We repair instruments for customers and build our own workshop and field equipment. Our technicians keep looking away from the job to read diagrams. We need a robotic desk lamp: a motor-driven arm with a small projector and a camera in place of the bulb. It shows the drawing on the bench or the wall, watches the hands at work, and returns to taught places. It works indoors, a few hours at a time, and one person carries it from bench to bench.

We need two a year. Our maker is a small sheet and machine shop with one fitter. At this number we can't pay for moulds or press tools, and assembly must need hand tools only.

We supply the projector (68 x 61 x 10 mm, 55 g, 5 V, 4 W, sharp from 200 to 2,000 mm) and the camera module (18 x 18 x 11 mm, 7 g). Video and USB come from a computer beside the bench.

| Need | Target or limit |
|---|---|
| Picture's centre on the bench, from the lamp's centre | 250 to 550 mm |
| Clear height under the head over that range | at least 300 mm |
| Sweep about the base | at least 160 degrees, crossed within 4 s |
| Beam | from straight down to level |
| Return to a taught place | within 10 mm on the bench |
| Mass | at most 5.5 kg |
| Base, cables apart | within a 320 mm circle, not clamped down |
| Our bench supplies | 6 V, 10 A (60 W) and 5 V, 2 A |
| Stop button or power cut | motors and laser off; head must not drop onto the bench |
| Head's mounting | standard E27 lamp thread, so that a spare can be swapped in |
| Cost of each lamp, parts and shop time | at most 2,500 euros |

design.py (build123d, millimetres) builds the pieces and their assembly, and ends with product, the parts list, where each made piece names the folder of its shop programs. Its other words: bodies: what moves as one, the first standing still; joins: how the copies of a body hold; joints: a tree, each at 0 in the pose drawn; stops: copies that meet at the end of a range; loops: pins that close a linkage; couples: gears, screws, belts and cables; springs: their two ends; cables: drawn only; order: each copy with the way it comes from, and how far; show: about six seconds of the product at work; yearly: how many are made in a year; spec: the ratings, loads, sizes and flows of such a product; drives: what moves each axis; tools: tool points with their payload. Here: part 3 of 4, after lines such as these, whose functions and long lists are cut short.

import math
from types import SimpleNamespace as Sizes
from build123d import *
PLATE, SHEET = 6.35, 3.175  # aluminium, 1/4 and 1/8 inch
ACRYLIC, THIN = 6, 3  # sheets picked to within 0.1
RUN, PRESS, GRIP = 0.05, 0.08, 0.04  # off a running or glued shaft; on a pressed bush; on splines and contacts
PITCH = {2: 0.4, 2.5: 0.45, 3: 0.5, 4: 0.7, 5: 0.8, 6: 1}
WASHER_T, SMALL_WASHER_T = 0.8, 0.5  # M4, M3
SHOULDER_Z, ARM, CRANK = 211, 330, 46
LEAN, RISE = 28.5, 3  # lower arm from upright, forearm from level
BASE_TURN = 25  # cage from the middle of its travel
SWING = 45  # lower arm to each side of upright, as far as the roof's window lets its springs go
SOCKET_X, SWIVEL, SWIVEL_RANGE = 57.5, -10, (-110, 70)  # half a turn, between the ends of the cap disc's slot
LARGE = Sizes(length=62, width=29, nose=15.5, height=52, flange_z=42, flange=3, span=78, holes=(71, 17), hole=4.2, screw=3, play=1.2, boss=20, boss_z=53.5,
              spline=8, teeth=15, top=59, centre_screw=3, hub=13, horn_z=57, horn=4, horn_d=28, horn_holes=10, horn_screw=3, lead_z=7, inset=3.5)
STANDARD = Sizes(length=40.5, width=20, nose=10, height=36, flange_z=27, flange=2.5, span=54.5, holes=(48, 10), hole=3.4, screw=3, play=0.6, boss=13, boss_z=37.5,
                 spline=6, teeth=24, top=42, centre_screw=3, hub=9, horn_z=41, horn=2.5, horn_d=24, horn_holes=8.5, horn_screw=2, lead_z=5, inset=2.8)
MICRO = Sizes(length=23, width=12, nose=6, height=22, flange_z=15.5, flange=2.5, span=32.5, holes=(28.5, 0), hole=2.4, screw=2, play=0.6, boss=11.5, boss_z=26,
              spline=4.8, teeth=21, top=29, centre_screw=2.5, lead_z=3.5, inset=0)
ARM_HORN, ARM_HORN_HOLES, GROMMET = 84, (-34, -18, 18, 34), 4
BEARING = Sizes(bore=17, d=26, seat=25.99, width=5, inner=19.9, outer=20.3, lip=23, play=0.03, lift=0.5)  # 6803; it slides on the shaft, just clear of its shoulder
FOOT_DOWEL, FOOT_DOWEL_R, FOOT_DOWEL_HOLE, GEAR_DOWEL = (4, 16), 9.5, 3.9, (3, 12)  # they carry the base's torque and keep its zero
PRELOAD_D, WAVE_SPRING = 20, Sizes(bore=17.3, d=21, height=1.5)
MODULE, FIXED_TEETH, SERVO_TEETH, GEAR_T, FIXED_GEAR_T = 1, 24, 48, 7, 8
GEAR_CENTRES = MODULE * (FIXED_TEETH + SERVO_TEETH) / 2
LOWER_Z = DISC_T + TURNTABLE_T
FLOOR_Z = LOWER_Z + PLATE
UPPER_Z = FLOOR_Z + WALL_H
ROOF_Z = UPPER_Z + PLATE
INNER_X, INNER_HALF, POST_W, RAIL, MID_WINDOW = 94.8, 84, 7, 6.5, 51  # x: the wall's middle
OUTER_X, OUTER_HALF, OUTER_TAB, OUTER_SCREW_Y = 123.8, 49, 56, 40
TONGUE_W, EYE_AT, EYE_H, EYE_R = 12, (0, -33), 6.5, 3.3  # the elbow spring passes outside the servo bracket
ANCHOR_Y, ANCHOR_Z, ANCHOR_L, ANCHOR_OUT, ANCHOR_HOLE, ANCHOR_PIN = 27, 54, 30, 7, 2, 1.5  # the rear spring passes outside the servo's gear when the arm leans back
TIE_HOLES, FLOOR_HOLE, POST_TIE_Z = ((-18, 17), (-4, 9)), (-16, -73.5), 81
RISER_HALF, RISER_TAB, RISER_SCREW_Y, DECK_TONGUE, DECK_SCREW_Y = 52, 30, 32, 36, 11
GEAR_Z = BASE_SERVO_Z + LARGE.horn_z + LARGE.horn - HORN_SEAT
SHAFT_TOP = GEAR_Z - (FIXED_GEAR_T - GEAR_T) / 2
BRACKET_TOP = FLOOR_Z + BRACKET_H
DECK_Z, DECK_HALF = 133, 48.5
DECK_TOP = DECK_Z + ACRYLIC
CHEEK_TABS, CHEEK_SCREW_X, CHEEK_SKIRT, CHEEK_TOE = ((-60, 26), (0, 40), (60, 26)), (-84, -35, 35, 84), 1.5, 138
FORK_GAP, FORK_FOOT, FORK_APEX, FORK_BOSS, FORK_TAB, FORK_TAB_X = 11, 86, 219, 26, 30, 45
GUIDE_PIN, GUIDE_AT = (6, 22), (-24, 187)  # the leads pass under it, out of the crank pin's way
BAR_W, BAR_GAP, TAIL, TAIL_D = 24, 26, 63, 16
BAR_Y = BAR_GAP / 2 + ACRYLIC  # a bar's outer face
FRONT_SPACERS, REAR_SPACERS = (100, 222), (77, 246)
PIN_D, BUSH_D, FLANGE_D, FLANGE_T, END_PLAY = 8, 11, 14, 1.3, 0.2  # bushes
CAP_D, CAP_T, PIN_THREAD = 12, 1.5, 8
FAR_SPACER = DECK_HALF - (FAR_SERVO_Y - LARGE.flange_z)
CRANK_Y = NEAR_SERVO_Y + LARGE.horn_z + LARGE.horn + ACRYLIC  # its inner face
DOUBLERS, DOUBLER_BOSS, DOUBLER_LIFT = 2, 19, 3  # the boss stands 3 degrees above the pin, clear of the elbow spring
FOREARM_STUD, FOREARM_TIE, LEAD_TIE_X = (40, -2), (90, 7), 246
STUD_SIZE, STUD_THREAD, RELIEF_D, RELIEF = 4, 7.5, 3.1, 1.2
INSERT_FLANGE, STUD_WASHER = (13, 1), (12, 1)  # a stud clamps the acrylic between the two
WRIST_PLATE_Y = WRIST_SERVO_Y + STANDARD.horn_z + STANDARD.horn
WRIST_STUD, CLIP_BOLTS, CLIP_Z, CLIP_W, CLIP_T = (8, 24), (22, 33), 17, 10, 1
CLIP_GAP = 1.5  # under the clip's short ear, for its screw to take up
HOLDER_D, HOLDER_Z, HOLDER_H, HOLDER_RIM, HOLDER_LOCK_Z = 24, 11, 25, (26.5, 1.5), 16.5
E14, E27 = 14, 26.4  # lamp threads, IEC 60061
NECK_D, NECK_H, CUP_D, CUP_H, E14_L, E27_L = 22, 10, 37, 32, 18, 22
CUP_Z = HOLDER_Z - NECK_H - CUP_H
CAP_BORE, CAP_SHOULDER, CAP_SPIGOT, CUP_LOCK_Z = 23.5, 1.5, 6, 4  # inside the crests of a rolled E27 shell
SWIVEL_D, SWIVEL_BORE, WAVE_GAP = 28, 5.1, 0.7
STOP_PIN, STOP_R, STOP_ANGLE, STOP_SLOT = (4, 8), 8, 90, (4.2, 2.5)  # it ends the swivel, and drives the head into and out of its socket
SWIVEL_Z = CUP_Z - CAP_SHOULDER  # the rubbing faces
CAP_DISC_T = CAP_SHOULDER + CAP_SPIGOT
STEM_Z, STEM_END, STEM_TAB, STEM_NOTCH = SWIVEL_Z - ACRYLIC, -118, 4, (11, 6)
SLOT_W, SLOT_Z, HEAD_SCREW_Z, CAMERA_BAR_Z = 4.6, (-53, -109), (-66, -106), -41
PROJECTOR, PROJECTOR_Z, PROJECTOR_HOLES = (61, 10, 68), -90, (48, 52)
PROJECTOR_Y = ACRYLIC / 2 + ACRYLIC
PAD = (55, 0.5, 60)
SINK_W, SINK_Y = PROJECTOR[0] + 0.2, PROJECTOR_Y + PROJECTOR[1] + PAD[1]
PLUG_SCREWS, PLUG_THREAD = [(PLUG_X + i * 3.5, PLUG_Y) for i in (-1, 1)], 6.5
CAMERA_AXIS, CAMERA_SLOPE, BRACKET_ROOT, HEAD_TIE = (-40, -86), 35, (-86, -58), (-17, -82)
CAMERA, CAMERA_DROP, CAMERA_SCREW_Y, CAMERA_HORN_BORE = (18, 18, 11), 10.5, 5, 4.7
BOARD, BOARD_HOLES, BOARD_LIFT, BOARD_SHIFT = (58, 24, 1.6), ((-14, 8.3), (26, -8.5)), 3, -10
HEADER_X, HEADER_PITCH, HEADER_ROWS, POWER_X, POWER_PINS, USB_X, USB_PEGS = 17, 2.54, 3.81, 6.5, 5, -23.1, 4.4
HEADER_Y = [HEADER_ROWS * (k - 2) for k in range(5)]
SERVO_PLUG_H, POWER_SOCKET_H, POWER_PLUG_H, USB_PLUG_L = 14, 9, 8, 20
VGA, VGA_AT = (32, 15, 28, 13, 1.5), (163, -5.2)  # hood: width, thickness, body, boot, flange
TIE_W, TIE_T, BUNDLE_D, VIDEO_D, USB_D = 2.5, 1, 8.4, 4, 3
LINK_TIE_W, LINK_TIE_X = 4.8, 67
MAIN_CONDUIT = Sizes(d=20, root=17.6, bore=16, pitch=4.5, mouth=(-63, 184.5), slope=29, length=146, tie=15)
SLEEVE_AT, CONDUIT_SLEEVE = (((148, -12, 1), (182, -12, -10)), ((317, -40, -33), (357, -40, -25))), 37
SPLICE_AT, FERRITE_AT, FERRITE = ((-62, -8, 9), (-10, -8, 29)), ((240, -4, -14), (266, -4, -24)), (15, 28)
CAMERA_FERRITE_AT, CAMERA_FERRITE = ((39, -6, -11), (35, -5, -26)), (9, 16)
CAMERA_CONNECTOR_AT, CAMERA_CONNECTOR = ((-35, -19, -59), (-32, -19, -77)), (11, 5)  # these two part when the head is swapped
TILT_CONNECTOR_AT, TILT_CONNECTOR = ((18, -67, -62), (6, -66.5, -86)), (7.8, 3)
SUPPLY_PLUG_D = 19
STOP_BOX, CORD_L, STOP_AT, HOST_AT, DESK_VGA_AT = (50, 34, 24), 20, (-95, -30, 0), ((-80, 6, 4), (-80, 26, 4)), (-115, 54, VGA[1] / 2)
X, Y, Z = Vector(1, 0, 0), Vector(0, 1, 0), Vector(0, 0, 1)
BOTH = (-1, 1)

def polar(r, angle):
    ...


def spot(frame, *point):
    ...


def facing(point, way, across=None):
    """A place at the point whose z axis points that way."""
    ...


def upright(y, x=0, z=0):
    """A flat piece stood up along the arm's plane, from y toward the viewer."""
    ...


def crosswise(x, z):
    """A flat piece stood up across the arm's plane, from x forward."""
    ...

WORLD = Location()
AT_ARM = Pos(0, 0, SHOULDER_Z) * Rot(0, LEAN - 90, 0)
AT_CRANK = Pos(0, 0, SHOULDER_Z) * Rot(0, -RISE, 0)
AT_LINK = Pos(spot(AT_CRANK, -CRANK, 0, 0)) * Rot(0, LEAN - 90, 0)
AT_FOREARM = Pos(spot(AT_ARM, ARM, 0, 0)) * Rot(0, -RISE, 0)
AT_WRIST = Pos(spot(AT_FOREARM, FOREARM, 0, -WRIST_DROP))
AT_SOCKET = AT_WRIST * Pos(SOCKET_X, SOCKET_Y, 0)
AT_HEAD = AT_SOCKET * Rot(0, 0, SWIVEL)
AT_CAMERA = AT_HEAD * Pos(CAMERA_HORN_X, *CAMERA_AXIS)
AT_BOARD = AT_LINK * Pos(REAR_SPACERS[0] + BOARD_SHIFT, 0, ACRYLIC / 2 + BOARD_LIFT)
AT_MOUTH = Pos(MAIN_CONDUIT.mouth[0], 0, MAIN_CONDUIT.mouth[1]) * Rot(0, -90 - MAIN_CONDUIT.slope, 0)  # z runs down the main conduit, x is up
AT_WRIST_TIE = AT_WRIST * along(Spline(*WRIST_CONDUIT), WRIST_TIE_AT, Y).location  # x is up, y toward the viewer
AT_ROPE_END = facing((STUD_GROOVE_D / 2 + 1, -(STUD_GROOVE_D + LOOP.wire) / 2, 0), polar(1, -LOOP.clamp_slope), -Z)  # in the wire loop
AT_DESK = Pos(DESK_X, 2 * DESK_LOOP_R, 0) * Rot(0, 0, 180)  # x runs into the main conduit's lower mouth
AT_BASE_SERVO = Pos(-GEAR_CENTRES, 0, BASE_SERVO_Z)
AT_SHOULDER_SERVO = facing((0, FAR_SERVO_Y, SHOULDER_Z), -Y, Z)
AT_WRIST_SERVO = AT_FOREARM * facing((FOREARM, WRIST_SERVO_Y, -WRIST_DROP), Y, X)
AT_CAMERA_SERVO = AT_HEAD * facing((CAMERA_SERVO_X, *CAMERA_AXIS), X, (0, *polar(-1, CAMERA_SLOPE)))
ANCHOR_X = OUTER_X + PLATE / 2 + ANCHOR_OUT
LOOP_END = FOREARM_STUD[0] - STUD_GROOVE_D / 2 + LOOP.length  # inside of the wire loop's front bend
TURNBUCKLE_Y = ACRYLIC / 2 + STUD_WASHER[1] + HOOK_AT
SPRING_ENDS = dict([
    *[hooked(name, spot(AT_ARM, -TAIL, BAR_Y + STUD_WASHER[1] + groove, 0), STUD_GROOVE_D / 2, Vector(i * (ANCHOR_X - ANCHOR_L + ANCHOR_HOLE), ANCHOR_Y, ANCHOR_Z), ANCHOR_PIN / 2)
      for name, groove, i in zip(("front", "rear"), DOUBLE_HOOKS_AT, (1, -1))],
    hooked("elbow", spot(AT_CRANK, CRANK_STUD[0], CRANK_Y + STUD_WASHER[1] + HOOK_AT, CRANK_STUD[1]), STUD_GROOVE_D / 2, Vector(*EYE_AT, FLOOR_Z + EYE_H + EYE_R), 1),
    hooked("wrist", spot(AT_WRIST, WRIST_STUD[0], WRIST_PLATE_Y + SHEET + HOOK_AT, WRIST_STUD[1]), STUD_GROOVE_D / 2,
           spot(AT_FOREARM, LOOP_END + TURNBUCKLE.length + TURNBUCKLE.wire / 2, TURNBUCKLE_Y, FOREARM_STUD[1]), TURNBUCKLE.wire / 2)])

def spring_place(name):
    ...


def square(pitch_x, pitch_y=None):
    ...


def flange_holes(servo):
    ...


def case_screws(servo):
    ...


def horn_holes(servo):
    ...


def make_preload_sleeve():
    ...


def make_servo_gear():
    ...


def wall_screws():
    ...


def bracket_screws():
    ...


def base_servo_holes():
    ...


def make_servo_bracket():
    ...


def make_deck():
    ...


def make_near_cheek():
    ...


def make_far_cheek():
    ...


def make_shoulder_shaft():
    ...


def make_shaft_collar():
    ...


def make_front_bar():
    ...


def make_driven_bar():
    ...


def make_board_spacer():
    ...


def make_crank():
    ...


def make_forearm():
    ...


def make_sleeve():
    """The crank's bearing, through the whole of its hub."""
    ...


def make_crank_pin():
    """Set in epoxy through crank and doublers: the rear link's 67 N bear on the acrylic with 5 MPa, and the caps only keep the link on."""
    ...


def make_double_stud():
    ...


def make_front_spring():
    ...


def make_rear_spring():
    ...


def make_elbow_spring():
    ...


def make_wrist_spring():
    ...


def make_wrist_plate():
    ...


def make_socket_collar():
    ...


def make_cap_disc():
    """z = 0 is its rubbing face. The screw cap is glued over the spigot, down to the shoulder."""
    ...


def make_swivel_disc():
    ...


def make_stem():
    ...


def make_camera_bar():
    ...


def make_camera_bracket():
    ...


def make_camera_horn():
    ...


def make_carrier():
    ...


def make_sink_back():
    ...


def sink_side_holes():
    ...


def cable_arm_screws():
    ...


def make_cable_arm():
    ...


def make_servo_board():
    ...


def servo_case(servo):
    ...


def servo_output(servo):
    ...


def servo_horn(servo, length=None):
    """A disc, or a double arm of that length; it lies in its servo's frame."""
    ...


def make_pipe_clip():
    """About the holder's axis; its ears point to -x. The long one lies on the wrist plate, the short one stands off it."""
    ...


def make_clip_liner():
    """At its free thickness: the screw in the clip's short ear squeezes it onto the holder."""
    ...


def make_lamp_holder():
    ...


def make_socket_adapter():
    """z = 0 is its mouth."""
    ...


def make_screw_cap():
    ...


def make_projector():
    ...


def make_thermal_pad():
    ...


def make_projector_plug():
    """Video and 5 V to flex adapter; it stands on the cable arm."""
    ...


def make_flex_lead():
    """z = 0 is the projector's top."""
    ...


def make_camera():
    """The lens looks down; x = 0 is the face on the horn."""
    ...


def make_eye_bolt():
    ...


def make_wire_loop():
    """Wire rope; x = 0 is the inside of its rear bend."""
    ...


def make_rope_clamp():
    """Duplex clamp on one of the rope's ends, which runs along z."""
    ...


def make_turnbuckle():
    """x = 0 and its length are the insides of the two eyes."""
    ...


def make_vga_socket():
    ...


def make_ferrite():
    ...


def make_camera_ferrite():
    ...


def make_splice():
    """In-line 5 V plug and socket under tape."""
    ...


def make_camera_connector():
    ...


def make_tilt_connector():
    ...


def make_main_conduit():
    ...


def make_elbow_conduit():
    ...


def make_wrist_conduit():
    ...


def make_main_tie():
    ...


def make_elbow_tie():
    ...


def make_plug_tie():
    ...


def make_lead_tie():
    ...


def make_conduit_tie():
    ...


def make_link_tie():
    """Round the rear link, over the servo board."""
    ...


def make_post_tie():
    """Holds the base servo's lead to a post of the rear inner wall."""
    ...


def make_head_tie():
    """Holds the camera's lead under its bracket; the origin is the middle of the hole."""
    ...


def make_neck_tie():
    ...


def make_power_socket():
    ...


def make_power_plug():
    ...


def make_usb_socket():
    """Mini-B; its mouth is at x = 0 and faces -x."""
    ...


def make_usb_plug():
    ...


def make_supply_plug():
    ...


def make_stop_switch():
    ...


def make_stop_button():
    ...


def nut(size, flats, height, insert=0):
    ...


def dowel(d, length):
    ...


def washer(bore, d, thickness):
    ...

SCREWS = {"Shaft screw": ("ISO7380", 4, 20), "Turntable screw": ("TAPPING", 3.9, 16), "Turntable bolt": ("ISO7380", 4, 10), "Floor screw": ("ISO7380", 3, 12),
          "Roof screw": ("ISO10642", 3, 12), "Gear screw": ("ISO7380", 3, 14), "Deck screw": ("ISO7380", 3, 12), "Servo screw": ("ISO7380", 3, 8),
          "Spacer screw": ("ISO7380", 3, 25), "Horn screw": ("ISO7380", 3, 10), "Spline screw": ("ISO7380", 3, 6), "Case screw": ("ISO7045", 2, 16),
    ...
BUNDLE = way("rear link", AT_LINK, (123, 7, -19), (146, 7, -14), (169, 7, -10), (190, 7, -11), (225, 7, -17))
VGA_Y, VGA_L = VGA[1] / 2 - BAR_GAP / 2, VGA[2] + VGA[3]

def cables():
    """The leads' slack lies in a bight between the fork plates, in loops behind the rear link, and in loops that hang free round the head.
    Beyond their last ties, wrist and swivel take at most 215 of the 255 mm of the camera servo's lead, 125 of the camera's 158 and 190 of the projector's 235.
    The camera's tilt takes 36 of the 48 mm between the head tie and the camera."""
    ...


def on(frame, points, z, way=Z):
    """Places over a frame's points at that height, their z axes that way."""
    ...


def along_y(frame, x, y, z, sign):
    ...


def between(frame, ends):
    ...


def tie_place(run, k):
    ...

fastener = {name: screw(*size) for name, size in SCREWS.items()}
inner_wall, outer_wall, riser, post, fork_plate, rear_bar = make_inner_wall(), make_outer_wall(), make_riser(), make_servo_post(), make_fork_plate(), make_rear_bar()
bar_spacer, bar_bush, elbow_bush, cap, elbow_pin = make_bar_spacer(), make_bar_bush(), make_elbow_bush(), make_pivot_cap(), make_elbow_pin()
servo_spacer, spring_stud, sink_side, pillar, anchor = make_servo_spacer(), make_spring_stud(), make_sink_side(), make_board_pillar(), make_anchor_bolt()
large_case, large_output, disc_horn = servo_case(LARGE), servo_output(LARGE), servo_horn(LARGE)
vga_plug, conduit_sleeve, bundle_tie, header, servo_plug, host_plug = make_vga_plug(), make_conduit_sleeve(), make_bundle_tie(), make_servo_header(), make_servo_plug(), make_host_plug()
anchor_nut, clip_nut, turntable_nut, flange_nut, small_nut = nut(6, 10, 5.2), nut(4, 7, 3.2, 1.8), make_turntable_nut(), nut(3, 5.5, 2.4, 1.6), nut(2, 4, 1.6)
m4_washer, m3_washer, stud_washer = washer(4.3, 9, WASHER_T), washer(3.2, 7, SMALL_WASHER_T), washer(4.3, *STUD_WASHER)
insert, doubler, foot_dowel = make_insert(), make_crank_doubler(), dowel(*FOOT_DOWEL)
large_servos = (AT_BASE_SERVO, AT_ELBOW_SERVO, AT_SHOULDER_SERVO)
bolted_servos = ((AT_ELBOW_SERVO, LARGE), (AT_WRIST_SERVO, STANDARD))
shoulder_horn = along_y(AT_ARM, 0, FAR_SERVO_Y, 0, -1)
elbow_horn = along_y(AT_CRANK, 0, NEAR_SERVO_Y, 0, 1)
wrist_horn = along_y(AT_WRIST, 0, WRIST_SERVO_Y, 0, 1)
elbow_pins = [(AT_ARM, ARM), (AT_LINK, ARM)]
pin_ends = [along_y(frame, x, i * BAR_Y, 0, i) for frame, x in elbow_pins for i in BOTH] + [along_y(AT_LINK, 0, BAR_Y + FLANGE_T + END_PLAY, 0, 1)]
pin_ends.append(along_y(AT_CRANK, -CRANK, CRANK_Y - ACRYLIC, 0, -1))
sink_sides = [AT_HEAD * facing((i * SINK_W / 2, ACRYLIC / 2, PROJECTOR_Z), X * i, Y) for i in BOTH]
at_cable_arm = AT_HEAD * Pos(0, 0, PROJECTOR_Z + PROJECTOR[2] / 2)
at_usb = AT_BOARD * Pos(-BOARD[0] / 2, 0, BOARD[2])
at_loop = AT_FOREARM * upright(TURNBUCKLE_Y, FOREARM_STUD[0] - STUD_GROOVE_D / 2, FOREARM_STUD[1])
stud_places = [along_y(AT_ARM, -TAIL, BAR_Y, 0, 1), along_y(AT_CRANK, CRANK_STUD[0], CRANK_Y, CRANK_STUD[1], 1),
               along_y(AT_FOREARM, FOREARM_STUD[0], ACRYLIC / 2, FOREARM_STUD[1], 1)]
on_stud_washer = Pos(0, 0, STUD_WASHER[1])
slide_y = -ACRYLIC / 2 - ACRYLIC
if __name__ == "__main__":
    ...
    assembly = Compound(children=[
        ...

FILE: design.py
        *[crosswise(i * INNER_X - PLATE / 2, FLOOR_Z) * inner_wall for i in BOTH],  # Inner wall
        *[crosswise(i * OUTER_X - PLATE / 2, FLOOR_Z) * outer_wall for i in BOTH],  # Outer wall
        *[crosswise(i * INNER_X - PLATE / 2, ROOF_Z) * riser for i in BOTH],  # Riser
        *[place * fastener["Floor screw"] for place in on(WORLD, wall_screws() + bracket_screws() + base_servo_holes()[:2], LOWER_Z, -Z)],  # Floor screw
        *[place * fastener["Roof screw"] for place in on(WORLD, wall_screws(), ROOF_Z) + on(WORLD, square(2 * INNER_X, 2 * RISER_SCREW_Y), UPPER_Z, -Z)],  # Roof screw
        *[facing((i * ANCHOR_X, ANCHOR_Y, ANCHOR_Z), X * i, Z) * anchor for i in BOTH],  # Anchor bolt
        *[facing((i * (OUTER_X + PLATE / 2), ANCHOR_Y, ANCHOR_Z), X * i, Z) * anchor_nut for i in BOTH],  # Anchor nut
        Pos(*EYE_AT, FLOOR_Z) * make_eye_bolt(),  # Eye bolt-1
        Pos(0, 0, FLOOR_Z) * make_servo_bracket(),  # Servo bracket-1
        Pos(0, 0, BRACKET_TOP - BEARING.width) * washer(BEARING.outer, BEARING.d, BEARING.width),  # Bearing outer ring-1
        Pos(0, 0, BRACKET_TOP - BEARING.width) * washer(BEARING.bore, BEARING.inner, BEARING.width),  # Bearing inner ring-1
        Pos(0, 0, BRACKET_TOP) * make_preload_sleeve(),  # Preload sleeve-1
        Pos(0, 0, SHAFT_TOP - WAVE_SPRING.height) * washer(WAVE_SPRING.bore, WAVE_SPRING.d, WAVE_SPRING.height),  # Wave spring-1
        *[place * post for place in on(WORLD, base_servo_holes()[:2], FLOOR_Z)],  # Servo post
        *[place * large_case for place in large_servos],  # Large servo
        *[place * large_output for place in (AT_BASE_SERVO * Rot(0, 0, 180 / SERVO_TEETH), elbow_horn, shoulder_horn)],  # Large servo output
        *[place * disc_horn for place in (AT_BASE_SERVO * Rot(0, 0, 180 / SERVO_TEETH), elbow_horn)],  # Disc horn
        shoulder_horn * servo_horn(LARGE, ARM_HORN),  # Arm horn-1
        Pos(-GEAR_CENTRES, 0, GEAR_Z) * Rot(0, 0, 180 / SERVO_TEETH) * make_servo_gear(),  # Servo gear-1
        *[place * fastener["Horn screw"] for frame in (AT_BASE_SERVO * Rot(0, 0, 180 / SERVO_TEETH), elbow_horn) for place in on(frame, horn_holes(LARGE), LARGE.horn_z, -Z)],  # Horn screw
        *[place * fastener["Horn screw"] for place in on(shoulder_horn, [(x, 0) for x in ARM_HORN_HOLES], LARGE.horn_z, -Z)],  # Horn screw
        *[frame * Pos(0, 0, servo.horn_z + servo.horn) * fastener["Spline screw"] for frame, servo in ((AT_BASE_SERVO, LARGE), (wrist_horn, STANDARD))],  # Spline screw
        *[place * fastener["Case screw"] for frame in large_servos for place in on(frame, case_screws(LARGE), 1.7, -Z)],  # Case screw
        *[place * fastener["Case screw"] for place in on(AT_WRIST_SERVO, case_screws(STANDARD), 1.7, -Z)],  # Case screw
        *[place * fastener["Servo screw"] for place in on(AT_BASE_SERVO, flange_holes(LARGE), LARGE.flange_z + LARGE.flange)],  # Servo screw
        *[place * fastener["Flange screw"] for frame, servo in bolted_servos for place in on(frame, flange_holes(servo), servo.flange_z, -Z)],  # Flange screw
        *[place * flange_nut for frame, servo in bolted_servos for place in on(frame, flange_holes(servo), servo.flange_z + servo.flange + ACRYLIC)],  # Flange nut
        *[place * servo_spacer for place in on(AT_SHOULDER_SERVO, flange_holes(LARGE), LARGE.flange_z, -Z)],  # Servo spacer
        *[place * fastener["Spacer screw"] for place in on(AT_SHOULDER_SERVO, flange_holes(LARGE), LARGE.flange_z - FAR_SPACER - ACRYLIC, -Z)],  # Spacer screw
        *[place * flange_nut for place in on(AT_SHOULDER_SERVO, flange_holes(LARGE), LARGE.flange_z + LARGE.flange)],  # Flange nut
        Pos(0, 0, DECK_Z) * make_deck(),  # Deck-1
        *[upright(y) * fork_plate for y in (-FORK_GAP / 2, FORK_GAP / 2 + ACRYLIC)],  # Fork plate
        upright(GUIDE_PIN[1] / 2, *GUIDE_AT) * dowel(*GUIDE_PIN),  # Guide pin-1
        upright(-DECK_HALF) * make_near_cheek(),  # Near cheek-1
        upright(DECK_HALF + ACRYLIC) * make_far_cheek(),  # Far cheek-1
        *[place * m3_washer for place in on(WORLD, square(2 * INNER_X, 2 * DECK_SCREW_Y), DECK_TOP)],  # Deck washer
        *[place * fastener["Deck screw"] for place in on(WORLD, square(2 * INNER_X, 2 * DECK_SCREW_Y), DECK_TOP + SMALL_WASHER_T)],  # Deck screw
        *[along_y(WORLD, x, i * (DECK_HALF + ACRYLIC), DECK_Z + ACRYLIC / 2, i) * fastener["Deck screw"] for i in BOTH for x in CHEEK_SCREW_X],  # Deck screw
        along_y(WORLD, 0, BAR_Y - END_PLAY, SHOULDER_Z, -1) * make_shoulder_shaft(),  # Shoulder shaft-1
        facing((0, FORK_GAP / 2 - END_PLAY, SHOULDER_Z), -Y, X) * make_shaft_collar(),  # Shaft collar-1
        facing(((PIN_D - RUN) / 2 + SCREWS["Set screw"][2], 0, SHOULDER_Z), X) * fastener["Set screw"],  # Set screw-1
        AT_ARM * upright(-BAR_GAP / 2) * make_front_bar(),  # Front bar-1
        AT_ARM * upright(BAR_Y) * make_driven_bar(),  # Driven bar-1
        *[AT_LINK * upright(y) * rear_bar for y in (-BAR_GAP / 2, BAR_Y)],  # Rear bar
        *[frame * Pos(x, 0, -ACRYLIC / 2) * bar_spacer for frame, x in ((AT_ARM, FRONT_SPACERS[0]), (AT_ARM, FRONT_SPACERS[1]), (AT_LINK, REAR_SPACERS[1]))],  # Bar spacer
        AT_LINK * Pos(REAR_SPACERS[0], 0, -ACRYLIC / 2) * make_board_spacer(),  # Board spacer-1
        *[along_y(AT_ARM, 0, i * BAR_GAP / 2, 0, -i) * bar_bush for i in BOTH],  # Bar bush
        *[along_y(AT_LINK, 0, i * BAR_Y, 0, i) * bar_bush for i in BOTH],  # Bar bush
        AT_CRANK * upright(CRANK_Y) * make_crank(),  # Crank-1
        *[AT_CRANK * upright(CRANK_Y + (k + 1) * ACRYLIC) * doubler for k in range(DOUBLERS)],  # Crank doubler
        along_y(AT_CRANK, -CRANK, CRANK_Y - ACRYLIC, 0, 1) * make_crank_pin(),  # Crank pin-1
        along_y(AT_CRANK, 0, CRANK_Y + DOUBLERS * ACRYLIC, 0, 1) * make_sleeve(),  # Sleeve-1
        *[along_y(frame, x, -BAR_Y, 0, 1) * elbow_pin for frame, x in elbow_pins],  # Elbow pin
        *[place * cap for place in pin_ends],  # Pivot cap
        *[place * Pos(0, 0, CAP_T) * fastener["Pivot screw"] for place in pin_ends],  # Pivot screw
        *[place * facing((0, 0, -ACRYLIC), -Z) * insert for place in stud_places],  # Insert
        *[place * stud_washer for place in stud_places],  # Stud washer
        stud_places[0] * on_stud_washer * make_double_stud(),  # Double stud-1
        *[place * on_stud_washer * spring_stud for place in stud_places[1:]],  # Spring stud
        along_y(AT_WRIST, WRIST_STUD[0], WRIST_PLATE_Y + SHEET, WRIST_STUD[1], 1) * spring_stud,  # Spring stud-3
        along_y(AT_WRIST, WRIST_STUD[0], WRIST_PLATE_Y, WRIST_STUD[1], -1) * nut(4, 7, 2),  # Stud nut-1
        spring_place("front") * make_front_spring(),  # Front spring-1
        spring_place("rear") * make_rear_spring(),  # Rear spring-1
        spring_place("elbow") * make_elbow_spring(),  # Elbow spring-1
        spring_place("wrist") * make_wrist_spring(),  # Wrist spring-1
        AT_FOREARM * upright(ACRYLIC / 2) * make_forearm(),  # Forearm-1
        *[along_y(AT_FOREARM, x, i * ACRYLIC / 2, 0, i) * elbow_bush for x in (0, -CRANK) for i in BOTH],  # Elbow bush
        at_loop * make_wire_loop(),  # Wire loop-1
        at_loop * AT_ROPE_END * make_rope_clamp(),  # Rope clamp-1
        AT_FOREARM * Pos(LOOP_END, TURNBUCKLE_Y, FOREARM_STUD[1]) * make_turnbuckle(),  # Turnbuckle-1
        AT_WRIST_SERVO * servo_case(STANDARD),  # Wrist servo-1
        wrist_horn * servo_output(STANDARD),  # Wrist servo output-1
        wrist_horn * servo_horn(STANDARD),  # Wrist horn-1
        AT_WRIST * upright(WRIST_PLATE_Y + SHEET) * make_wrist_plate(),  # Wrist plate-1
        *[place * fastener["Short screw"] for place in on(wrist_horn, horn_holes(STANDARD), STANDARD.horn_z, -Z)],  # Short screw
        AT_SOCKET * Pos(0, 0, CLIP_Z) * make_pipe_clip(),  # Pipe clip-1
        AT_SOCKET * Pos(0, 0, CLIP_Z) * make_clip_liner(),  # Clip liner-1
        *[along_y(AT_WRIST, x, WRIST_PLATE_Y - CLIP_T, CLIP_Z, -1) * fastener["Clip screw"] for x in CLIP_BOLTS],  # Clip screw
        *[along_y(AT_WRIST, x, WRIST_PLATE_Y + SHEET + ear, CLIP_Z, 1) * clip_nut for x, ear in zip(CLIP_BOLTS, (0, CLIP_GAP + CLIP_T))],  # Clip nut
        AT_SOCKET * Pos(0, 0, HOLDER_Z) * make_lamp_holder(),  # Lamp holder-1
        AT_SOCKET * facing((-E14 / 2 - SCREWS["Holder screw"][2], 0, HOLDER_Z + HOLDER_LOCK_Z), -X) * fastener["Holder screw"],  # Holder screw-1
        AT_SOCKET * Pos(0, 0, HOLDER_Z - NECK_H) * make_socket_collar(),  # Socket collar-1
        AT_SOCKET * Pos(0, 0, HOLDER_Z - NECK_H + TIE_W) * Rot(0, 0, -25) * make_neck_tie(),  # Neck tie-1
        AT_SOCKET * Pos(0, 0, CUP_Z) * make_socket_adapter(),  # Socket adapter-1
        AT_SOCKET * Pos(0, 0, CUP_Z) * make_screw_cap(),  # Screw cap-1

        AT_SOCKET * facing((E27 / 2 + SCREWS["Socket screw"][2], 0, CUP_Z + CUP_LOCK_Z), X) * fastener["Socket screw"],  # Socket screw-1
        AT_SOCKET * Pos(0, 0, SWIVEL_Z) * make_cap_disc(),  # Cap disc-1
        AT_HEAD * Pos(0, 0, STEM_Z) * make_swivel_disc(),  # Swivel disc-1
        AT_HEAD * Pos(*polar(STOP_R, STOP_ANGLE), STEM_Z) * dowel(*STOP_PIN),  # Stop pin-1
        AT_HEAD * facing((0, 0, STEM_Z), -Z) * fastener["Swivel screw"],  # Swivel screw-1
        AT_HEAD * Pos(0, 0, SWIVEL_Z + CAP_DISC_T) * washer(5.3, 10, 1),  # Swivel washer-1
        AT_HEAD * Pos(0, 0, SWIVEL_Z + CAP_DISC_T + 1) * washer(5.3, 10, 0.5),  # Wave washer-1
        AT_HEAD * Pos(0, 0, SWIVEL_Z + CAP_DISC_T + 1 + WAVE_GAP) * nut(5, 8, 4.7, 1.5),  # Swivel nut-1
        AT_HEAD * upright(ACRYLIC / 2) * make_stem(),  # Stem-1
        AT_HEAD * upright(-ACRYLIC / 2) * make_camera_bar(),  # Camera bar-1
        AT_HEAD * upright(PROJECTOR_Y, 0, PROJECTOR_Z) * make_carrier(),  # Carrier-1
        *[along_y(AT_HEAD, 0, slide_y, z, -1) * m4_washer for z in HEAD_SCREW_Z],  # Slide washer
        *[along_y(AT_HEAD, 0, slide_y - WASHER_T, z, -1) * fastener["Slide screw"] for z in HEAD_SCREW_Z],  # Slide screw
        AT_HEAD * Pos(0, PROJECTOR_Y + PROJECTOR[1] / 2, PROJECTOR_Z) * make_projector(),  # Projector-1
        *[along_y(AT_HEAD, x, ACRYLIC / 2, PROJECTOR_Z + z, -1) * fastener["Projector screw"] for x, z in square(*PROJECTOR_HOLES)],  # Projector screw
        AT_HEAD * Pos(0, SINK_Y - PAD[1] / 2, PROJECTOR_Z) * make_thermal_pad(),  # Thermal pad-1
        AT_HEAD * facing((0, SINK_Y, PROJECTOR_Z), Y, -X) * make_sink_back(),  # Sink back-1
        *[place * sink_side for place in sink_sides],  # Sink side
        *[place * fastener["Head screw"] for frame in sink_sides for place in on(frame, sink_side_holes(), SHEET)],  # Head screw
        at_cable_arm * make_cable_arm(),  # Cable arm-1
        *[place * fastener["Head screw"] for place in on(at_cable_arm, cable_arm_screws(), THIN)],  # Head screw
        at_cable_arm * Pos(0, 0, THIN) * make_projector_plug(),  # Projector plug-1
        *[place * fastener["Head screw"] for place in on(at_cable_arm, PLUG_SCREWS, 0, -Z)],  # Head screw
        at_cable_arm * make_flex_lead(),  # Flex lead-1
        AT_HEAD * crosswise(BAR_W / 2 - THIN, 0) * make_camera_bracket(),  # Camera bracket-1
        AT_CAMERA_SERVO * servo_case(MICRO),  # Camera servo-1
        AT_CAMERA_SERVO * servo_output(MICRO),  # Camera servo output-1
        AT_CAMERA * crosswise(0, 0) * make_camera_horn(),  # Camera horn-1
        AT_CAMERA * facing((THIN, 0, 0), X) * washer(2.7, 6, 0.5),  # Horn washer-1
        AT_CAMERA * facing((THIN + 0.5, 0, 0), X) * fastener["Horn cap screw"],  # Horn cap screw-1
        AT_CAMERA * Pos(THIN, 0, -CAMERA_DROP) * make_camera(),  # Camera-1
        *[AT_CAMERA * facing((0, i * CAMERA_SCREW_Y, -CAMERA_DROP), -X) * fastener["Head screw"] for i in BOTH],  # Head screw
        *[place * fastener["Head screw"] for place in on(AT_CAMERA_SERVO, flange_holes(MICRO), MICRO.flange_z, -Z)],  # Head screw
        *[place * small_nut for place in on(AT_CAMERA_SERVO, flange_holes(MICRO), MICRO.flange_z + MICRO.flange + THIN)],  # Head nut
        AT_BOARD * make_servo_board(),  # Servo board-1
        *[place * pillar for place in on(AT_BOARD, BOARD_HOLES, -BOARD_LIFT)],  # Board pillar
        *[place * fastener["Board screw"] for place in on(AT_BOARD, BOARD_HOLES, BOARD[2])],  # Board screw
        *[AT_BOARD * Pos(HEADER_X, y, BOARD[2]) * header for y in HEADER_Y],  # Servo header
        *[AT_BOARD * Pos(HEADER_X, y, BOARD[2] + 2.5) * servo_plug for y in HEADER_Y],  # Servo plug
        AT_BOARD * Pos(POWER_X, 0, BOARD[2]) * make_power_socket(),  # Power socket-1
        AT_BOARD * Pos(POWER_X, 0, BOARD[2] + POWER_SOCKET_H) * make_power_plug(),  # Power plug-1
        at_usb * make_usb_socket(),  # USB socket-1
        at_usb * Pos(-1, 0, 2) * make_usb_plug(),  # USB plug-1
        AT_ARM * Pos(VGA_AT[0], VGA_Y, VGA_AT[1]) * Rot(0, 180, 0) * make_vga_socket(),  # VGA socket-1
        AT_ARM * Pos(VGA_AT[0], VGA_Y, VGA_AT[1]) * vga_plug,  # VGA plug-1
        AT_ARM * crosswise(VGA_AT[0] - 4, 0) * make_plug_tie(),  # Plug tie-1
        between(AT_ARM, FERRITE_AT) * Pos(0, 0, FERRITE[1] / 2) * make_ferrite(),  # Ferrite-1
        between(AT_WRIST, CAMERA_FERRITE_AT) * Pos(0, 0, CAMERA_FERRITE[1] / 2) * make_camera_ferrite(),  # Camera ferrite-1
        between(AT_HEAD, CAMERA_CONNECTOR_AT) * make_camera_connector(),  # Camera connector-1
        between(AT_HEAD, TILT_CONNECTOR_AT) * make_tilt_connector(),  # Tilt connector-1
        *[tie_place(BUNDLE, k) * bundle_tie for k in (1, 2, 4)],  # Bundle tie
        AT_LINK * crosswise(LINK_TIE_X, 0) * make_link_tie(),  # Link tie-1
        Pos(-INNER_X, -MID_WINDOW - POST_W / 2, POST_TIE_Z) * make_post_tie(),  # Post tie-1
        AT_HEAD * upright(HEAD_TIE[0], BAR_W / 2 - THIN / 2, HEAD_TIE[1]) * make_head_tie(),  # Head tie-1
        AT_MOUTH * make_main_conduit(),  # Main conduit-1
        AT_MOUTH * Pos(0, 0, MAIN_CONDUIT.tie) * make_main_tie(),  # Main tie-1
        AT_FOREARM * make_elbow_conduit(),  # Elbow conduit-1
        AT_FOREARM * crosswise(FOREARM_TIE[0], 0) * make_elbow_tie(),  # Elbow tie-1
        between(AT_FOREARM, SPLICE_AT) * make_splice(),  # Splice-1
        *[between(AT_FOREARM, ends) * conduit_sleeve for ends in SLEEVE_AT],  # Conduit sleeve
        AT_FOREARM * crosswise(LEAD_TIE_X, 0) * make_lead_tie(),  # Lead tie-1
        AT_WRIST * make_wrist_conduit(),  # Wrist conduit-1
        AT_WRIST_TIE * make_conduit_tie(),  # Conduit tie-1
        AT_DESK * Pos(DESK_VGA_AT) * Rot(90, 0, 0) * vga_plug,  # VGA plug-2
        *[AT_DESK * Pos(p) * Rot(0, 0, 180) * host_plug for p in HOST_AT],  # Host plug
        AT_DESK * Pos(STOP_AT) * make_stop_switch(),  # Stop switch-1
        AT_DESK * Pos(STOP_AT) * Pos(0, 0, STOP_BOX[2]) * make_stop_button(),  # Stop button-1
        AT_DESK * Pos(STOP_AT) * Pos(-STOP_BOX[0] / 2 - CORD_L, 0, SUPPLY_PLUG_D / 2) * make_supply_plug(),  # Supply plug-1
    ])


# ================================================================ product
def copies(name, first, last=None):
    return [f"{name}-{k}" for k in (range(first, last + 1) if last else range(1, first + 1))]


def one(*names):
    return [name + "-1" for name in names]


def made(material, finish, *names, **more):
    return {name: {"folder": name.lower().replace(" ", "_"), "material": material, "finish": finish, **more} for name in names}


def bought(name, finish, material, grams, **more):
    return {"bought": name, "finish": finish, "material": material, "grams": grams, **more}


def thread(d, start, end, male=False, pitch=None):
    return {"male": male, "d": d, "pitch": pitch or PITCH[d], "from": list(start), "to": list(end)}


def tapped_through(d, at, thickness):
    return thread(d, (*at, 0), (*at, thickness))


def servo_pieces(name, sold_as, servo, grams, output_grams):
    case = [thread(2, (x, y, 1.7), (x, y, 19)) for x, y in case_screws(servo)] if servo.inset else []
    return {name: bought(sold_as, "black plastic", "PA6-GF30", grams - output_grams, threads=case),
            name + " output": bought(sold_as, "brass", BRASS, output_grams, threads=[thread(servo.centre_screw, (0, 0, servo.top), (0, 0, servo.top - 7))])}


def put(names, way, travel=40, frame=WORLD):
    heading = spot(frame, *way) - frame.position
    return {"put": [names] if isinstance(names, str) else names, "from": [round(v, 4) for v in heading], "travel": travel}


def on_head(names, way):
    return put(names, way, frame=AT_HEAD)


def hooked_on(name):
    """A spring comes down through the deck and the roof, along its own line."""
    top, foot = SPRING_ENDS[name]
    return put(f"{name.capitalize()} spring-1", tuple((top - foot).normalized()), 180)


def laid(names, how):
    return [{"put": [name], "in_place": how} for name in names]


def group(name, first, *steps):
    return {"group": name, "steps": [{"put": [first] if isinstance(first, str) else first}, *steps]}


def hinge(name, on_body, moves, frame, axis, limits=None, at=(0, 0, 0), **more):
    return {"name": name, "type": "hinge", "on": on_body, "moves": moves, "at": list(spot(frame, *at)), "axis": list(axis), **({"range": limits} if limits else {}), **more}


ALU, STAINLESS, BRASS, ACETAL = "aluminium 6061-T6", "stainless steel 303", "brass C360", "acetal (POM)"
TURNTABLE_UNIT, STOP_UNIT = "turntable bearing 152 mm, pressed steel, 135 kg", "in-line latching stop switch, two poles, 12 A"
CLIP_UNIT = "rubber-lined pipe clip 24 mm"
NYLON, BRIGHT = {"finish": "white plastic", "material": "PA6"}, {"finish": "zinc steel"}
TIE = bought("cable tie 2.5 mm", "white plastic", "PA6", 0.3, flexible=True)
BLACK_TIE = {**TIE, "finish": "black plastic"}
conduit = lambda d, grams: bought(f"split corrugated conduit {d} mm", "black plastic", "PP", grams, flexible=True)
SIDE, BACK = (0, -1, 0), (0, 1, 0)
ABOVE, BELOW, AHEAD, BEHIND = (0, 0, 1), (0, 0, -1), (1, 0, 0), (-1, 0, 0)

product = {
    "name": "Robotic projector lamp",
    "yearly": 2,
    "pieces": {
        **made("MDF", "#b98a45 varnish", "Disc"),
        **made(ALU, "aluminium", "Centre shaft", "Servo gear", "Upper plate", "Inner wall", "Riser", "Servo post", "Shaft collar", "Socket collar", "Preload sleeve"),
        **made(ALU, "brass", "Servo bracket"),
        **made(ALU, "#161618 anodised", "Sink back", "Sink side"),
        **made(STAINLESS, "stainless steel", "Fixed gear", "Shoulder shaft", "Elbow pin", "Crank pin"),
        **made("acrylic", "clear", "Deck", "Fork plate", "Near cheek", "Far cheek", "Front bar", "Driven bar", "Rear bar", "Bar spacer", "Board spacer", "Crank", "Forearm",
               "Crank doubler", "Cap disc", "Swivel disc", "Stem", "Camera bar", "Cable arm"),
        **made("acrylic", "black plastic", "Carrier", "Camera bracket"),
        **made(BRASS, "brass", "Insert", threads=[thread(STUD_SIZE, (0, 0, END_PLAY - ACRYLIC), (0, 0, INSERT_FLANGE[1]))]),
        **made(ACETAL, "white plastic", "Bar bush", "Elbow bush", "Sleeve", "Pivot cap", "Servo spacer", "Board pillar", "Camera horn"),
        **made("spring steel", "zinc steel", "Front spring", "Rear spring", "Elbow spring", "Wrist spring"),
        **made("FR4", "green plastic", "Servo board"),
        **made(ALU, "aluminium", "Outer wall", threads=[tapped_through(6, (ANCHOR_Y, ANCHOR_Z - FLOOR_Z), PLATE)]),
        **made(ALU, "aluminium", "Lower plate", threads=[tapped_through(4, EYE_AT, PLATE)]),
        **made(ALU, "aluminium", "Wrist plate", threads=[tapped_through(4, WRIST_STUD, SHEET)]),
        **made(STAINLESS, "stainless steel", "Spring stud", "Double stud", threads=[thread(STUD_SIZE, (0, 0, -RELIEF), (0, 0, -STUD_THREAD), male=True)]),
        **{name: {"bought": f"{kind} {'' if kind == 'TAPPING' else 'M'}{size}x{length}", **(NYLON if name in ("Pivot screw", "Slide screw") else BRIGHT)} for name, (kind, size, length) in SCREWS.items()},
        "Anchor nut": {"bought": "ISO4032 M6"}, "Clip nut": {"bought": "ISO10511 M4"}, "Swivel nut": {"bought": "ISO7040 M5"},
        "Swivel washer": {"bought": "ISO7089 M5"}, "Wave washer": {"bought": "DIN137 M5"}, "Slide washer": {"bought": "NYLON M4"},
        "Turntable nut": {"bought": "CLINCH M4"}, "Flange nut": {"bought": "ISO10511 M3"}, "Head nut": {"bought": "ISO4032 M2"}, "Stud nut": {"bought": "ISO4035 M4"},
        "Shaft washer": {"bought": "ISO7089 M4"}, "Horn washer": {"bought": "ISO7089 M2.5"}, "Deck washer": {"bought": "ISO7089 M3"},
        **{name: {"bought": f"ISO2338 {d}x{length}"} for name, (d, length) in (("Foot dowel", FOOT_DOWEL), ("Gear dowel", GEAR_DOWEL), ("Guide pin", GUIDE_PIN), ("Stop pin", STOP_PIN))},
        "Bearing inner ring": {"bought": "BEARING 6803"}, "Bearing outer ring": {"bought": "BEARING 6803"},
        "Stud washer": bought("large washer 4.3 x 12 x 1, ISO 7093", "zinc steel", "mild steel S235", 0.8),
        "Wave spring": bought("wave spring 17.3 x 21, 3 high when free, 60 N at 1.5", "blackened steel", "spring steel", 0.3),
        "Turntable foot": bought(TURNTABLE_UNIT, "zinc steel", "steel DC01", 130),
        "Turntable top": bought(TURNTABLE_UNIT, "zinc steel", "steel DC01", 110),
        **servo_pieces("Large servo", "quarter-scale hobby servo 6 V, 2.4 N m and 2.5 A at stall", LARGE, 130, 4),
        **servo_pieces("Wrist servo", "standard hobby servo 6 V, 0.9 N m and 1.2 A at stall", STANDARD, 47, 2),
        **servo_pieces("Camera servo", "micro hobby servo 6 V, 0.18 N m and 0.6 A at stall", MICRO, 9, 0.8),
        "Disc horn": bought("servo horn, disc 28 mm, 15 teeth", "white plastic", "PA6", 2.5),
        "Arm horn": bought("servo horn, double arm 84 mm, 15 teeth", "white plastic", "PA6", 5),
        "Wrist horn": bought("servo horn, disc 24 mm, 24 teeth", "white plastic", "PA6", 1.4),
        "Anchor bolt": bought("spring anchor bolt M6x30 with cross pin", "stainless steel", "stainless steel 304", 9, threads=[thread(6, (0, 0, 0), (0, 0, -ANCHOR_L), True)]),
        "Eye bolt": bought("spring anchor eye M4", "blackened steel", "steel C45", 2, threads=[thread(4, (0, 0, 0), (0, 0, 0.35 - PLATE), True)]),
        "Wire loop": bought("wire rope 1.5 mm", "stainless steel", "stainless steel 304", 1.5),
        "Rope clamp": bought("duplex wire rope clip 1.5 mm", "zinc steel", "mild steel S235", 3),
        "Turnbuckle": bought("eye-and-eye turnbuckle M2.5", "zinc steel", "mild steel S235", 7),
        "Pipe clip": bought(CLIP_UNIT, "zinc steel", "steel DC01", 11),
        "Clip liner": bought(CLIP_UNIT, "#9a2a1c rubber", "silicone", 1),
        "Lamp holder": bought("E14 holder with rim and lock screw, not wired", "black plastic", "bakelite", 11,
                              threads=[thread(E14, (0, 0, 0), (0, 0, E14_L + 2), pitch=2.82), thread(3, (-HOLDER_D / 2, 0, HOLDER_LOCK_Z), (-E14 / 2, 0, HOLDER_LOCK_Z))]),
        "Socket adapter": bought("E14 to E27 socket adapter, not wired", "white plastic", "PBT-GF30", 20,
                                 threads=[thread(E14, (0, 0, CUP_H + NECK_H), (0, 0, CUP_H + NECK_H + E14_L), True, 2.82), thread(E27, (0, 0, 0), (0, 0, E27_L + 2), pitch=3.63),
                                          thread(3, (CUP_D / 2, 0, CUP_LOCK_Z), (E27 / 2, 0, CUP_LOCK_Z))]),
        "Screw cap": bought("E27 screw shell, without centre contact", "chrome", "brass C260", 6, threads=[thread(E27, (0, 0, 0), (0, 0, E27_L - 4), True, 3.63)]),
        "Projector": bought("laser pico projector 5 V 4 W, 848 x 480, 15 lumens", "black plastic", "aluminium A380", 55,
                            threads=[thread(2, (x, -PROJECTOR[1] / 2, z), (x, 5.5 - PROJECTOR[1] / 2, z)) for x, z in square(*PROJECTOR_HOLES)]),
        "Thermal pad": bought("self-adhesive thermal pad 55 x 60 x 0.6", "grey rubber", "silicone", 4),
        "Projector plug": bought("VGA and 5 V to flex adapter plug", "black plastic", "ABS", 6, threads=[tapped_through(2, at, PLUG_THREAD) for at in PLUG_SCREWS]),
        "Flex lead": bought("flat flex cable, 20 ways", "#c98a3c plastic", "copper", 0.5, flexible=True),
        "Camera": bought("USB camera module 5 V 0.7 W, 2 megapixels", "black plastic", "ABS", 7,
                         threads=[thread(2, (0, i * CAMERA_SCREW_Y, 0), (6, i * CAMERA_SCREW_Y, 0)) for i in BOTH]),
        "Servo header": bought("pin header connector 1 x 3, 2.54 mm, 3 A", "black plastic", "PBT-GF30", 0.2),
        "Servo plug": bought("servo plug 3 A", "black plastic", "PA6", 0.4),
        "Power socket": bought("XT30 board socket 15 A", "black plastic", "PA6", 0.9),
        "Power plug": bought("XT30 plug 15 A", "black plastic", "PA6", 1.1),
        "USB socket": bought("USB mini-B socket", "stainless steel", "stainless steel 304", 0.6),
        "USB plug": bought("USB mini-B plug", "black plastic", "PVC", 3),
        "Host plug": bought("USB A plug", "black plastic", "PVC", 5),
        "VGA plug": bought("VGA DE-15 moulded plug", "black plastic", "PVC", 20),
        "VGA socket": bought("VGA DE-15 moulded socket", "black plastic", "PVC", 20),
        "Supply plug": bought("four-pin XLR plug, 10 A a pin", "black plastic", "PA6", 18),
        "Stop switch": bought(STOP_UNIT, "black plastic", "ABS V0", 30),
        "Stop button": bought(STOP_UNIT, "red plastic", "ABS V0", 4),
        "Ferrite": bought("moulded cable ferrite", "black plastic", "PVC", 12),  # both come moulded onto their leads
        "Camera ferrite": bought("moulded cable ferrite, small", "black plastic", "PVC", 3),
        "Splice": bought("in-line DC plug and socket 5 V 2 A, taped", "black rubber", "PVC", 7),
        "Camera connector": bought("in-line plug and socket, five poles, 1 A", "white plastic", "PA6", 2),
        "Tilt connector": bought("servo extension plug and socket 3 A", "black plastic", "PA6", 1.5),
        "Main conduit": conduit(20, 8), "Elbow conduit": conduit(13, 6), "Wrist conduit": conduit(13, 3), "Conduit sleeve": conduit(13, 1),
        "Main tie": BLACK_TIE, "Elbow tie": BLACK_TIE, "Lead tie": BLACK_TIE, "Neck tie": BLACK_TIE, "Conduit tie": BLACK_TIE, "Plug tie": TIE, "Bundle tie": TIE,
        "Post tie": BLACK_TIE, "Head tie": BLACK_TIE, "Link tie": bought("cable tie 4.8 mm", "white plastic", "PA6", 0.8, flexible=True),
    },
    # Springs, conduits, sleeves and the wire loop with its turnbuckle swing or bend as the arm moves; each is listed on one link
    "bodies": {
        "base": one("Disc", "Centre shaft", "Fixed gear", "Turntable foot", "Bearing inner ring", "Preload sleeve", "Wave spring"),
        "cage": [*one("Turntable top", "Lower plate", "Upper plate", "Eye bolt", "Servo bracket", "Bearing outer ring", "Deck", "Guide pin", "Near cheek", "Far cheek", "Shoulder shaft", "Shaft collar",
                      "Set screw", "Main conduit", "Main tie", "Post tie", "Front spring", "Rear spring", "Elbow spring"),
                 *copies("Turntable bolt", 4), *copies("Turntable nut", 4), *copies("Inner wall", 2), *copies("Outer wall", 2), *copies("Riser", 2), *copies("Floor screw", 14), *copies("Roof screw", 12),
                 *copies("Anchor bolt", 2), *copies("Anchor nut", 2), *copies("Servo post", 2), *copies("Large servo", 3), *copies("Case screw", 18), *copies("Servo screw", 4),
                 *copies("Flange screw", 4), *copies("Flange nut", 4), *copies("Servo spacer", 4), *copies("Spacer screw", 4), *copies("Fork plate", 2), *copies("Deck screw", 12),
                 *copies("Flange nut", 9, 12), *copies("Deck washer", 4)],
        "servo gear": [*one("Large servo output", "Disc horn", "Servo gear", "Spline screw"), *copies("Horn screw", 4)],
        "lower arm": [*one("Front bar", "Driven bar", "Arm horn", "Insert", "Stud washer", "Double stud", "Elbow pin", "Plug tie", "Ferrite", "VGA socket", "VGA plug"), "Large servo output-3", *copies("Horn screw", 9, 12),
                      *copies("Bar spacer", 2), *copies("Bar bush", 2), *copies("Pivot cap", 2), *copies("Pivot screw", 2)],
        "crank": [*one("Crank", "Crank pin", "Sleeve", "Spring stud"), "Large servo output-2", "Disc horn-2", "Insert-2", "Stud washer-2", *copies("Crank doubler", 2), *copies("Horn screw", 5, 8),
                  *copies("Pivot screw", 5, 6), *copies("Pivot cap", 5, 6)],
        "rear link": [*one("Board spacer", "Servo board", "Power socket", "Power plug", "USB socket", "USB plug", "Link tie"), "Bar spacer-3", "Elbow pin-2", *copies("Rear bar", 2),
                      *copies("Bar bush", 3, 4), *copies("Pivot cap", 3, 4), *copies("Pivot screw", 3, 4), *copies("Board pillar", 2), *copies("Board screw", 2),
                      *copies("Servo header", 5), *copies("Servo plug", 5), *copies("Bundle tie", 3)],
        "forearm": [*one("Forearm", "Wire loop", "Rope clamp", "Lead tie", "Conduit tie", "Turnbuckle", "Wrist servo", "Wrist spring", "Elbow conduit", "Elbow tie", "Splice", "Wrist conduit"), "Insert-3", "Spring stud-2",
                    "Stud washer-3", *copies("Elbow bush", 4), *copies("Case screw", 19, 22), *copies("Flange screw", 5, 8), *copies("Flange nut", 5, 8), *copies("Conduit sleeve", 2)],
        "wrist": [*one("Wrist servo output", "Wrist horn", "Wrist plate", "Pipe clip", "Lamp holder", "Socket collar", "Socket adapter", "Screw cap", "Cap disc", "Neck tie",
                       "Clip liner", "Stud nut", "Camera ferrite", "Holder screw", "Socket screw"),
                  "Spline screw-2", "Spring stud-3", *copies("Short screw", 4), *copies("Clip screw", 2), *copies("Clip nut", 2)],
        "head": [*one("Swivel disc", "Stop pin", "Swivel screw", "Swivel washer", "Wave washer", "Swivel nut", "Stem", "Camera bar", "Carrier", "Projector", "Thermal pad", "Sink back", "Cable arm",
                      "Projector plug", "Flex lead", "Camera bracket", "Camera servo", "Head tie", "Camera connector", "Tilt connector"), *copies("Slide washer", 2), *copies("Slide screw", 2), *copies("Projector screw", 4),
                 *copies("Sink side", 2), *copies("Head screw", 14), *copies("Head screw", 17, 18), *copies("Head nut", 2)],
        "camera": [*one("Camera servo output", "Camera horn", "Horn washer", "Horn cap screw", "Camera"), *copies("Head screw", 15, 16)],
    },
    "joins": [
        *[[f"Fork plate-{k}", name, "glue"] for k in (1, 2) for name in one("Deck", "Guide pin")],
        ["Crank doubler-1", "Crank-1", "glue"], ["Crank doubler-2", "Crank doubler-1", "glue"],
        *[["Crank pin-1", name, "glue"] for name in one("Crank") + copies("Crank doubler", 2)], *[["Sleeve-1", name, "press"] for name in one("Crank") + copies("Crank doubler", 2)],
        *[[f"Bar spacer-{k}", name, "glue"] for k in (1, 2) for name in one("Front bar", "Driven bar")],
        *[[name, f"Rear bar-{k}", "glue"] for k in (1, 2) for name in ("Board spacer-1", "Bar spacer-3")],
        ["Cap disc-1", "Screw cap-1", "glue"], ["Stem-1", "Swivel disc-1", "glue"], ["Stop pin-1", "Swivel disc-1", "glue"], ["Camera bracket-1", "Camera bar-1", "glue"],
        *[[f"Bar bush-{k + 1}", name, "press"] for k, name in enumerate(("Front bar-1", "Driven bar-1", "Rear bar-1", "Rear bar-2"))],
        *[[name, "Forearm-1", "press"] for name in copies("Elbow bush", 4)],
        *[[f"Insert-{k + 1}", name, "glue"] for k, name in enumerate(one("Driven bar", "Crank", "Forearm"))],
        ["Bearing outer ring-1", "Servo bracket-1", "press"], *[[name, "Turntable top-1", "press"] for name in copies("Turntable nut", 4)],
        *[[name, "Centre shaft-1", "press"] for name in copies("Foot dowel", 2) + one("Gear dowel")], *[[name, "Disc-1", "press"] for name in copies("Foot dowel", 2)],
        # The horns are a push fit on their splines. Those of shoulder and elbow have no centre screw: they are shut in between link and servo
        ["Disc horn-1", "Large servo output-1", "press"], ["Disc horn-2", "Large servo output-2", "press"], ["Arm horn-1", "Large servo output-3", "press"],
        ["Wrist horn-1", "Wrist servo output-1", "press"], ["Camera horn-1", "Camera servo output-1", "press"],
        ["Clip liner-1", "Lamp holder-1", "clamp"],
        ["Wire loop-1", "Spring stud-2", "linked"], ["Turnbuckle-1", "Wire loop-1", "linked"], ["Rope clamp-1", "Wire loop-1", "clamp"],
        *[[name, "Servo board-1", "solder"] for name in copies("Servo header", 5) + one("Power socket", "USB socket")],
        *[[f"Servo plug-{k}", f"Servo header-{k}", "press"] for k in range(1, 6)],
        ["Power plug-1", "Power socket-1", "press"], ["USB plug-1", "USB socket-1", "press"], ["Flex lead-1", "Projector-1", "press"], ["Flex lead-1", "Projector plug-1", "press"],
        ["VGA plug-1", "VGA socket-1", "press"],  # all plugs are held by sprung contacts, this pair by its thumb screws too
        ["Plug tie-1", "VGA socket-1", "tie"], ["Plug tie-1", "Front bar-1", "tie"],
        ["Lead tie-1", "Forearm-1", "tie"], ["Neck tie-1", "Socket collar-1", "tie"], ["Conduit tie-1", "Wrist conduit-1", "tie"], ["Conduit tie-1", "Forearm-1", "tie"], ["Thermal pad-1", "Sink back-1", "glue"],
        ["Main tie-1", "Main conduit-1", "tie"], ["Main tie-1", "Fork plate-1", "tie"], ["Elbow tie-1", "Elbow conduit-1", "tie"], ["Elbow tie-1", "Forearm-1", "tie"],
        ["Link tie-1", "Rear bar-1", "tie"], ["Post tie-1", "Inner wall-1", "tie"], ["Head tie-1", "Camera bracket-1", "tie"],
    ],
    # Shoulder and elbow each have their whole range, but not in every pairing: the controller keeps elbow less shoulder from -25 to 85, where the
    # parallelogram's bars would meet, the beam from level forward to 20 degrees past plumb, and the head off the desk. Only single ranges are listed
    "joints": [
        hinge("base", "base", "cage", WORLD, Z, [-90 - BASE_TURN, 90 - BASE_TURN]),
        hinge("servo gear", "cage", "servo gear", AT_BASE_SERVO, Z, at=(0, 0, LARGE.top)),
        hinge("shoulder", "cage", "lower arm", AT_ARM, Y, [-SWING - LEAN, SWING - LEAN], after={"elbow": 0}),
        hinge("elbow", "cage", "crank", AT_CRANK, Y, [-20, 70], at=(0, CRANK_Y - ACRYLIC / 2, 0), after={"shoulder": 0}),
        hinge("forearm pivot", "lower arm", "forearm", AT_FOREARM, Y),
        hinge("crank pin", "crank", "rear link", AT_LINK, Y),
        hinge("wrist", "forearm", "wrist", AT_WRIST, Y, [-90, 30]),
        hinge("swivel", "wrist", "head", AT_HEAD, Z, list(SWIVEL_RANGE), at=(0, 0, SWIVEL_Z), holds_by=["Swivel disc-1", "Cap disc-1"]),  # nut and wave washer set it to 0.3 N m
        hinge("camera tilt", "head", "camera", AT_CAMERA, X.rotate(Axis.Z, SWIVEL), [-45, 45]),
    ],
    "stops": [{"joint": "swivel", "at": end, "between": ["Cap disc-1", "Stop pin-1"]} for end in SWIVEL_RANGE],
    "loops": [{"between": ["rear link", "forearm"], "at": list(spot(AT_LINK, ARM, 0, 0)), "axis": list(Y)}],
    "couples": [{"follows": "servo gear", "drive": "base", "ratio": FIXED_TEETH / SERVO_TEETH, "between": ["Servo gear-1", "Fixed gear-1"]}],
    "drives": [
        {"joint": "base", "by": ["Large servo-1", "Large servo output-1"], "rated": 0.4, "peak": 1.1, "speed": 60},
        {"joint": "shoulder", "by": ["Large servo-3", "Large servo output-3"], "rated": 0.8, "peak": 2.4, "speed": 60},
        {"joint": "elbow", "by": ["Large servo-2", "Large servo output-2"], "rated": 0.8, "peak": 2.4, "speed": 60},
        {"joint": "wrist", "by": ["Wrist servo-1", "Wrist servo output-1"], "rated": 0.3, "peak": 0.9, "speed": 120},
        {"joint": "camera tilt", "by": ["Camera servo-1", "Camera servo output-1"], "rated": 0.06, "peak": 0.18, "speed": 300},
    ],
    "tools": [{"on": "Projector-1", "at": list(spot(AT_HEAD, 0, PROJECTOR_Y + PROJECTOR[1] / 2, PROJECTOR_Z - PROJECTOR[2] / 2)), "payload_kg": 0}],  # the head is the only payload
    "springs": [{"copy": f"{name.capitalize()} spring-1", "from": [moving, list(SPRING_ENDS[name][0])], "to": [fixed, list(SPRING_ENDS[name][1])]}
                for name, moving, fixed in (("front", "lower arm", "cage"), ("rear", "lower arm", "cage"), ("elbow", "crank", "cage"), ("wrist", "wrist", "forearm"))],
    # 6 V 10 A: bench supply, supply plug, pole 1 of the stop switch, two 1 mm2 cores, XT30, a fast fuse for each of five headers (9.3 A if all five stall).
    #   Headers 1 to 5, each with pulse, plus and minus: elbow (3 A fuse), base (3 A), wrist (1.5 A), camera (1 A) and shoulder servo (3 A).
    #   A shorted lead draws at least three times its fuse's rating. Driver and position pot lie inside each servo.
    # 5 V 2 A: bench supply with a current limit, supply plug, pole 2 of the stop switch, twin lead, taped splice, projector plug, plus and minus ways of the flex lead, projector (0.8 A).
    # 5 V 0.1 A: the servo board's regulator, behind a 0.5 A fuse, for its controller, which takes its orders by the first USB lead.
    # 5 V 0.5 A: the host's USB, for the camera, by the second USB lead and its in-line plug and socket. Video: VGA lead, plug pair on the lower arm, ferrite, projector plug.
    # The stop switch cuts all drives and the laser; the lower arm then stays, and the forearm drifts toward level, where its spring balances it. There are no brakes or fans.
    "cables": cables(),
    "order": [
        group("shaft", "Centre shaft-1", put(copies("Foot dowel", 2), BELOW), put("Gear dowel-1", ABOVE)),
        group("turntable", one("Turntable foot", "Turntable top"), put(copies("Turntable nut", 4), BELOW)),
        {"put": ["Disc-1"]}, put("@shaft", ABOVE), put(copies("Shaft washer", 2), BELOW), put(copies("Shaft screw", 2), BELOW),
        put("@turntable", ABOVE, 90), put(copies("Turntable screw", 4), ABOVE),
        group("base servo", ["Large servo-1", "Large servo output-1"], put(copies("Case screw", 6), BELOW)),
        group("bracket", "Servo bracket-1", put(one("Bearing outer ring", "Bearing inner ring"), ABOVE)),
        group("floor", "Lower plate-1", put(copies("Servo post", 2), ABOVE), put(copies("Floor screw", 13, 14), BELOW), put("@base servo", ABOVE, 60), put("@bracket", AHEAD),
              put(copies("Floor screw", 9, 12), BELOW), put(copies("Servo screw", 3, 4), ABOVE),
              put(copies("Inner wall", 2) + copies("Outer wall", 2), ABOVE), put(copies("Floor screw", 8), BELOW), put("Eye bolt-1", ABOVE),
              put("Anchor nut-1", BEHIND), put("Anchor bolt-1", BEHIND), put("Anchor nut-2", AHEAD), put("Anchor bolt-2", AHEAD)),
        put("@floor", ABOVE, 90), put(copies("Turntable bolt", 4), ABOVE), put("Preload sleeve-1", ABOVE), put("Wave spring-1", ABOVE),
        group("gear", "Servo gear-1", put("Disc horn-1", BELOW), put(copies("Horn screw", 4), BELOW)),
        put("Fixed gear-1", ABOVE), put(copies("Gear screw", 2), ABOVE), put("@gear", ABOVE),
        # The servo slides 0.6 each way on its screws: it is pushed into mesh and held by the rear pair; the gear is lifted off once to tighten the front pair.
        put(copies("Servo screw", 2), ABOVE), put("Spline screw-1", ABOVE),
        group("roof", "Upper plate-1", put(copies("Riser", 2), ABOVE), put(copies("Roof screw", 9, 12), BELOW)),
        put("@roof", ABOVE), put(copies("Roof screw", 8), ABOVE),
        # Fork plates, both pairs of bars and the crank's layers are set up dry with their shaft and pins through them, and only then is cement run into the joints.
        group("fork", "Deck-1", put(copies("Fork plate", 2), ABOVE), put("Guide pin-1", SIDE)),
        put("@fork", ABOVE), put(copies("Deck washer", 4), ABOVE), put(copies("Deck screw", 4), ABOVE),
        group("near bar", "Front bar-1", put("Bar bush-1", BACK)),
        group("front link", "Driven bar-1", put("Bar bush-2", SIDE), put("Arm horn-1", BACK), put(copies("Horn screw", 9, 12), BACK), put("Insert-1", SIDE), put("Stud washer-1", BACK),
              put("Double stud-1", BACK), put(copies("Bar spacer", 2), SIDE), put("@near bar", SIDE)),
        put("Shaft collar-1", ABOVE), put("@front link", AHEAD, 120, AT_ARM), put("Shoulder shaft-1", SIDE, 70), put("Set screw-1", AHEAD),
        group("crank", "Crank-1", put("Crank doubler-1", BACK), put("Crank doubler-2", BACK), put("Sleeve-1", BACK), put("Crank pin-1", SIDE, 70), put("Insert-2", SIDE), put("Stud washer-2", BACK),
              put("Spring stud-1", BACK), put("Disc horn-2", SIDE), put(copies("Horn screw", 5, 8), SIDE), put("Pivot cap-6", SIDE), put("Pivot screw-6", SIDE)),
        put("@crank", SIDE, 80),
        group("board", "Servo board-1", *[put(name, ABOVE, 20, AT_BOARD) for name in copies("Servo header", 5) + one("Power socket", "USB socket")]),
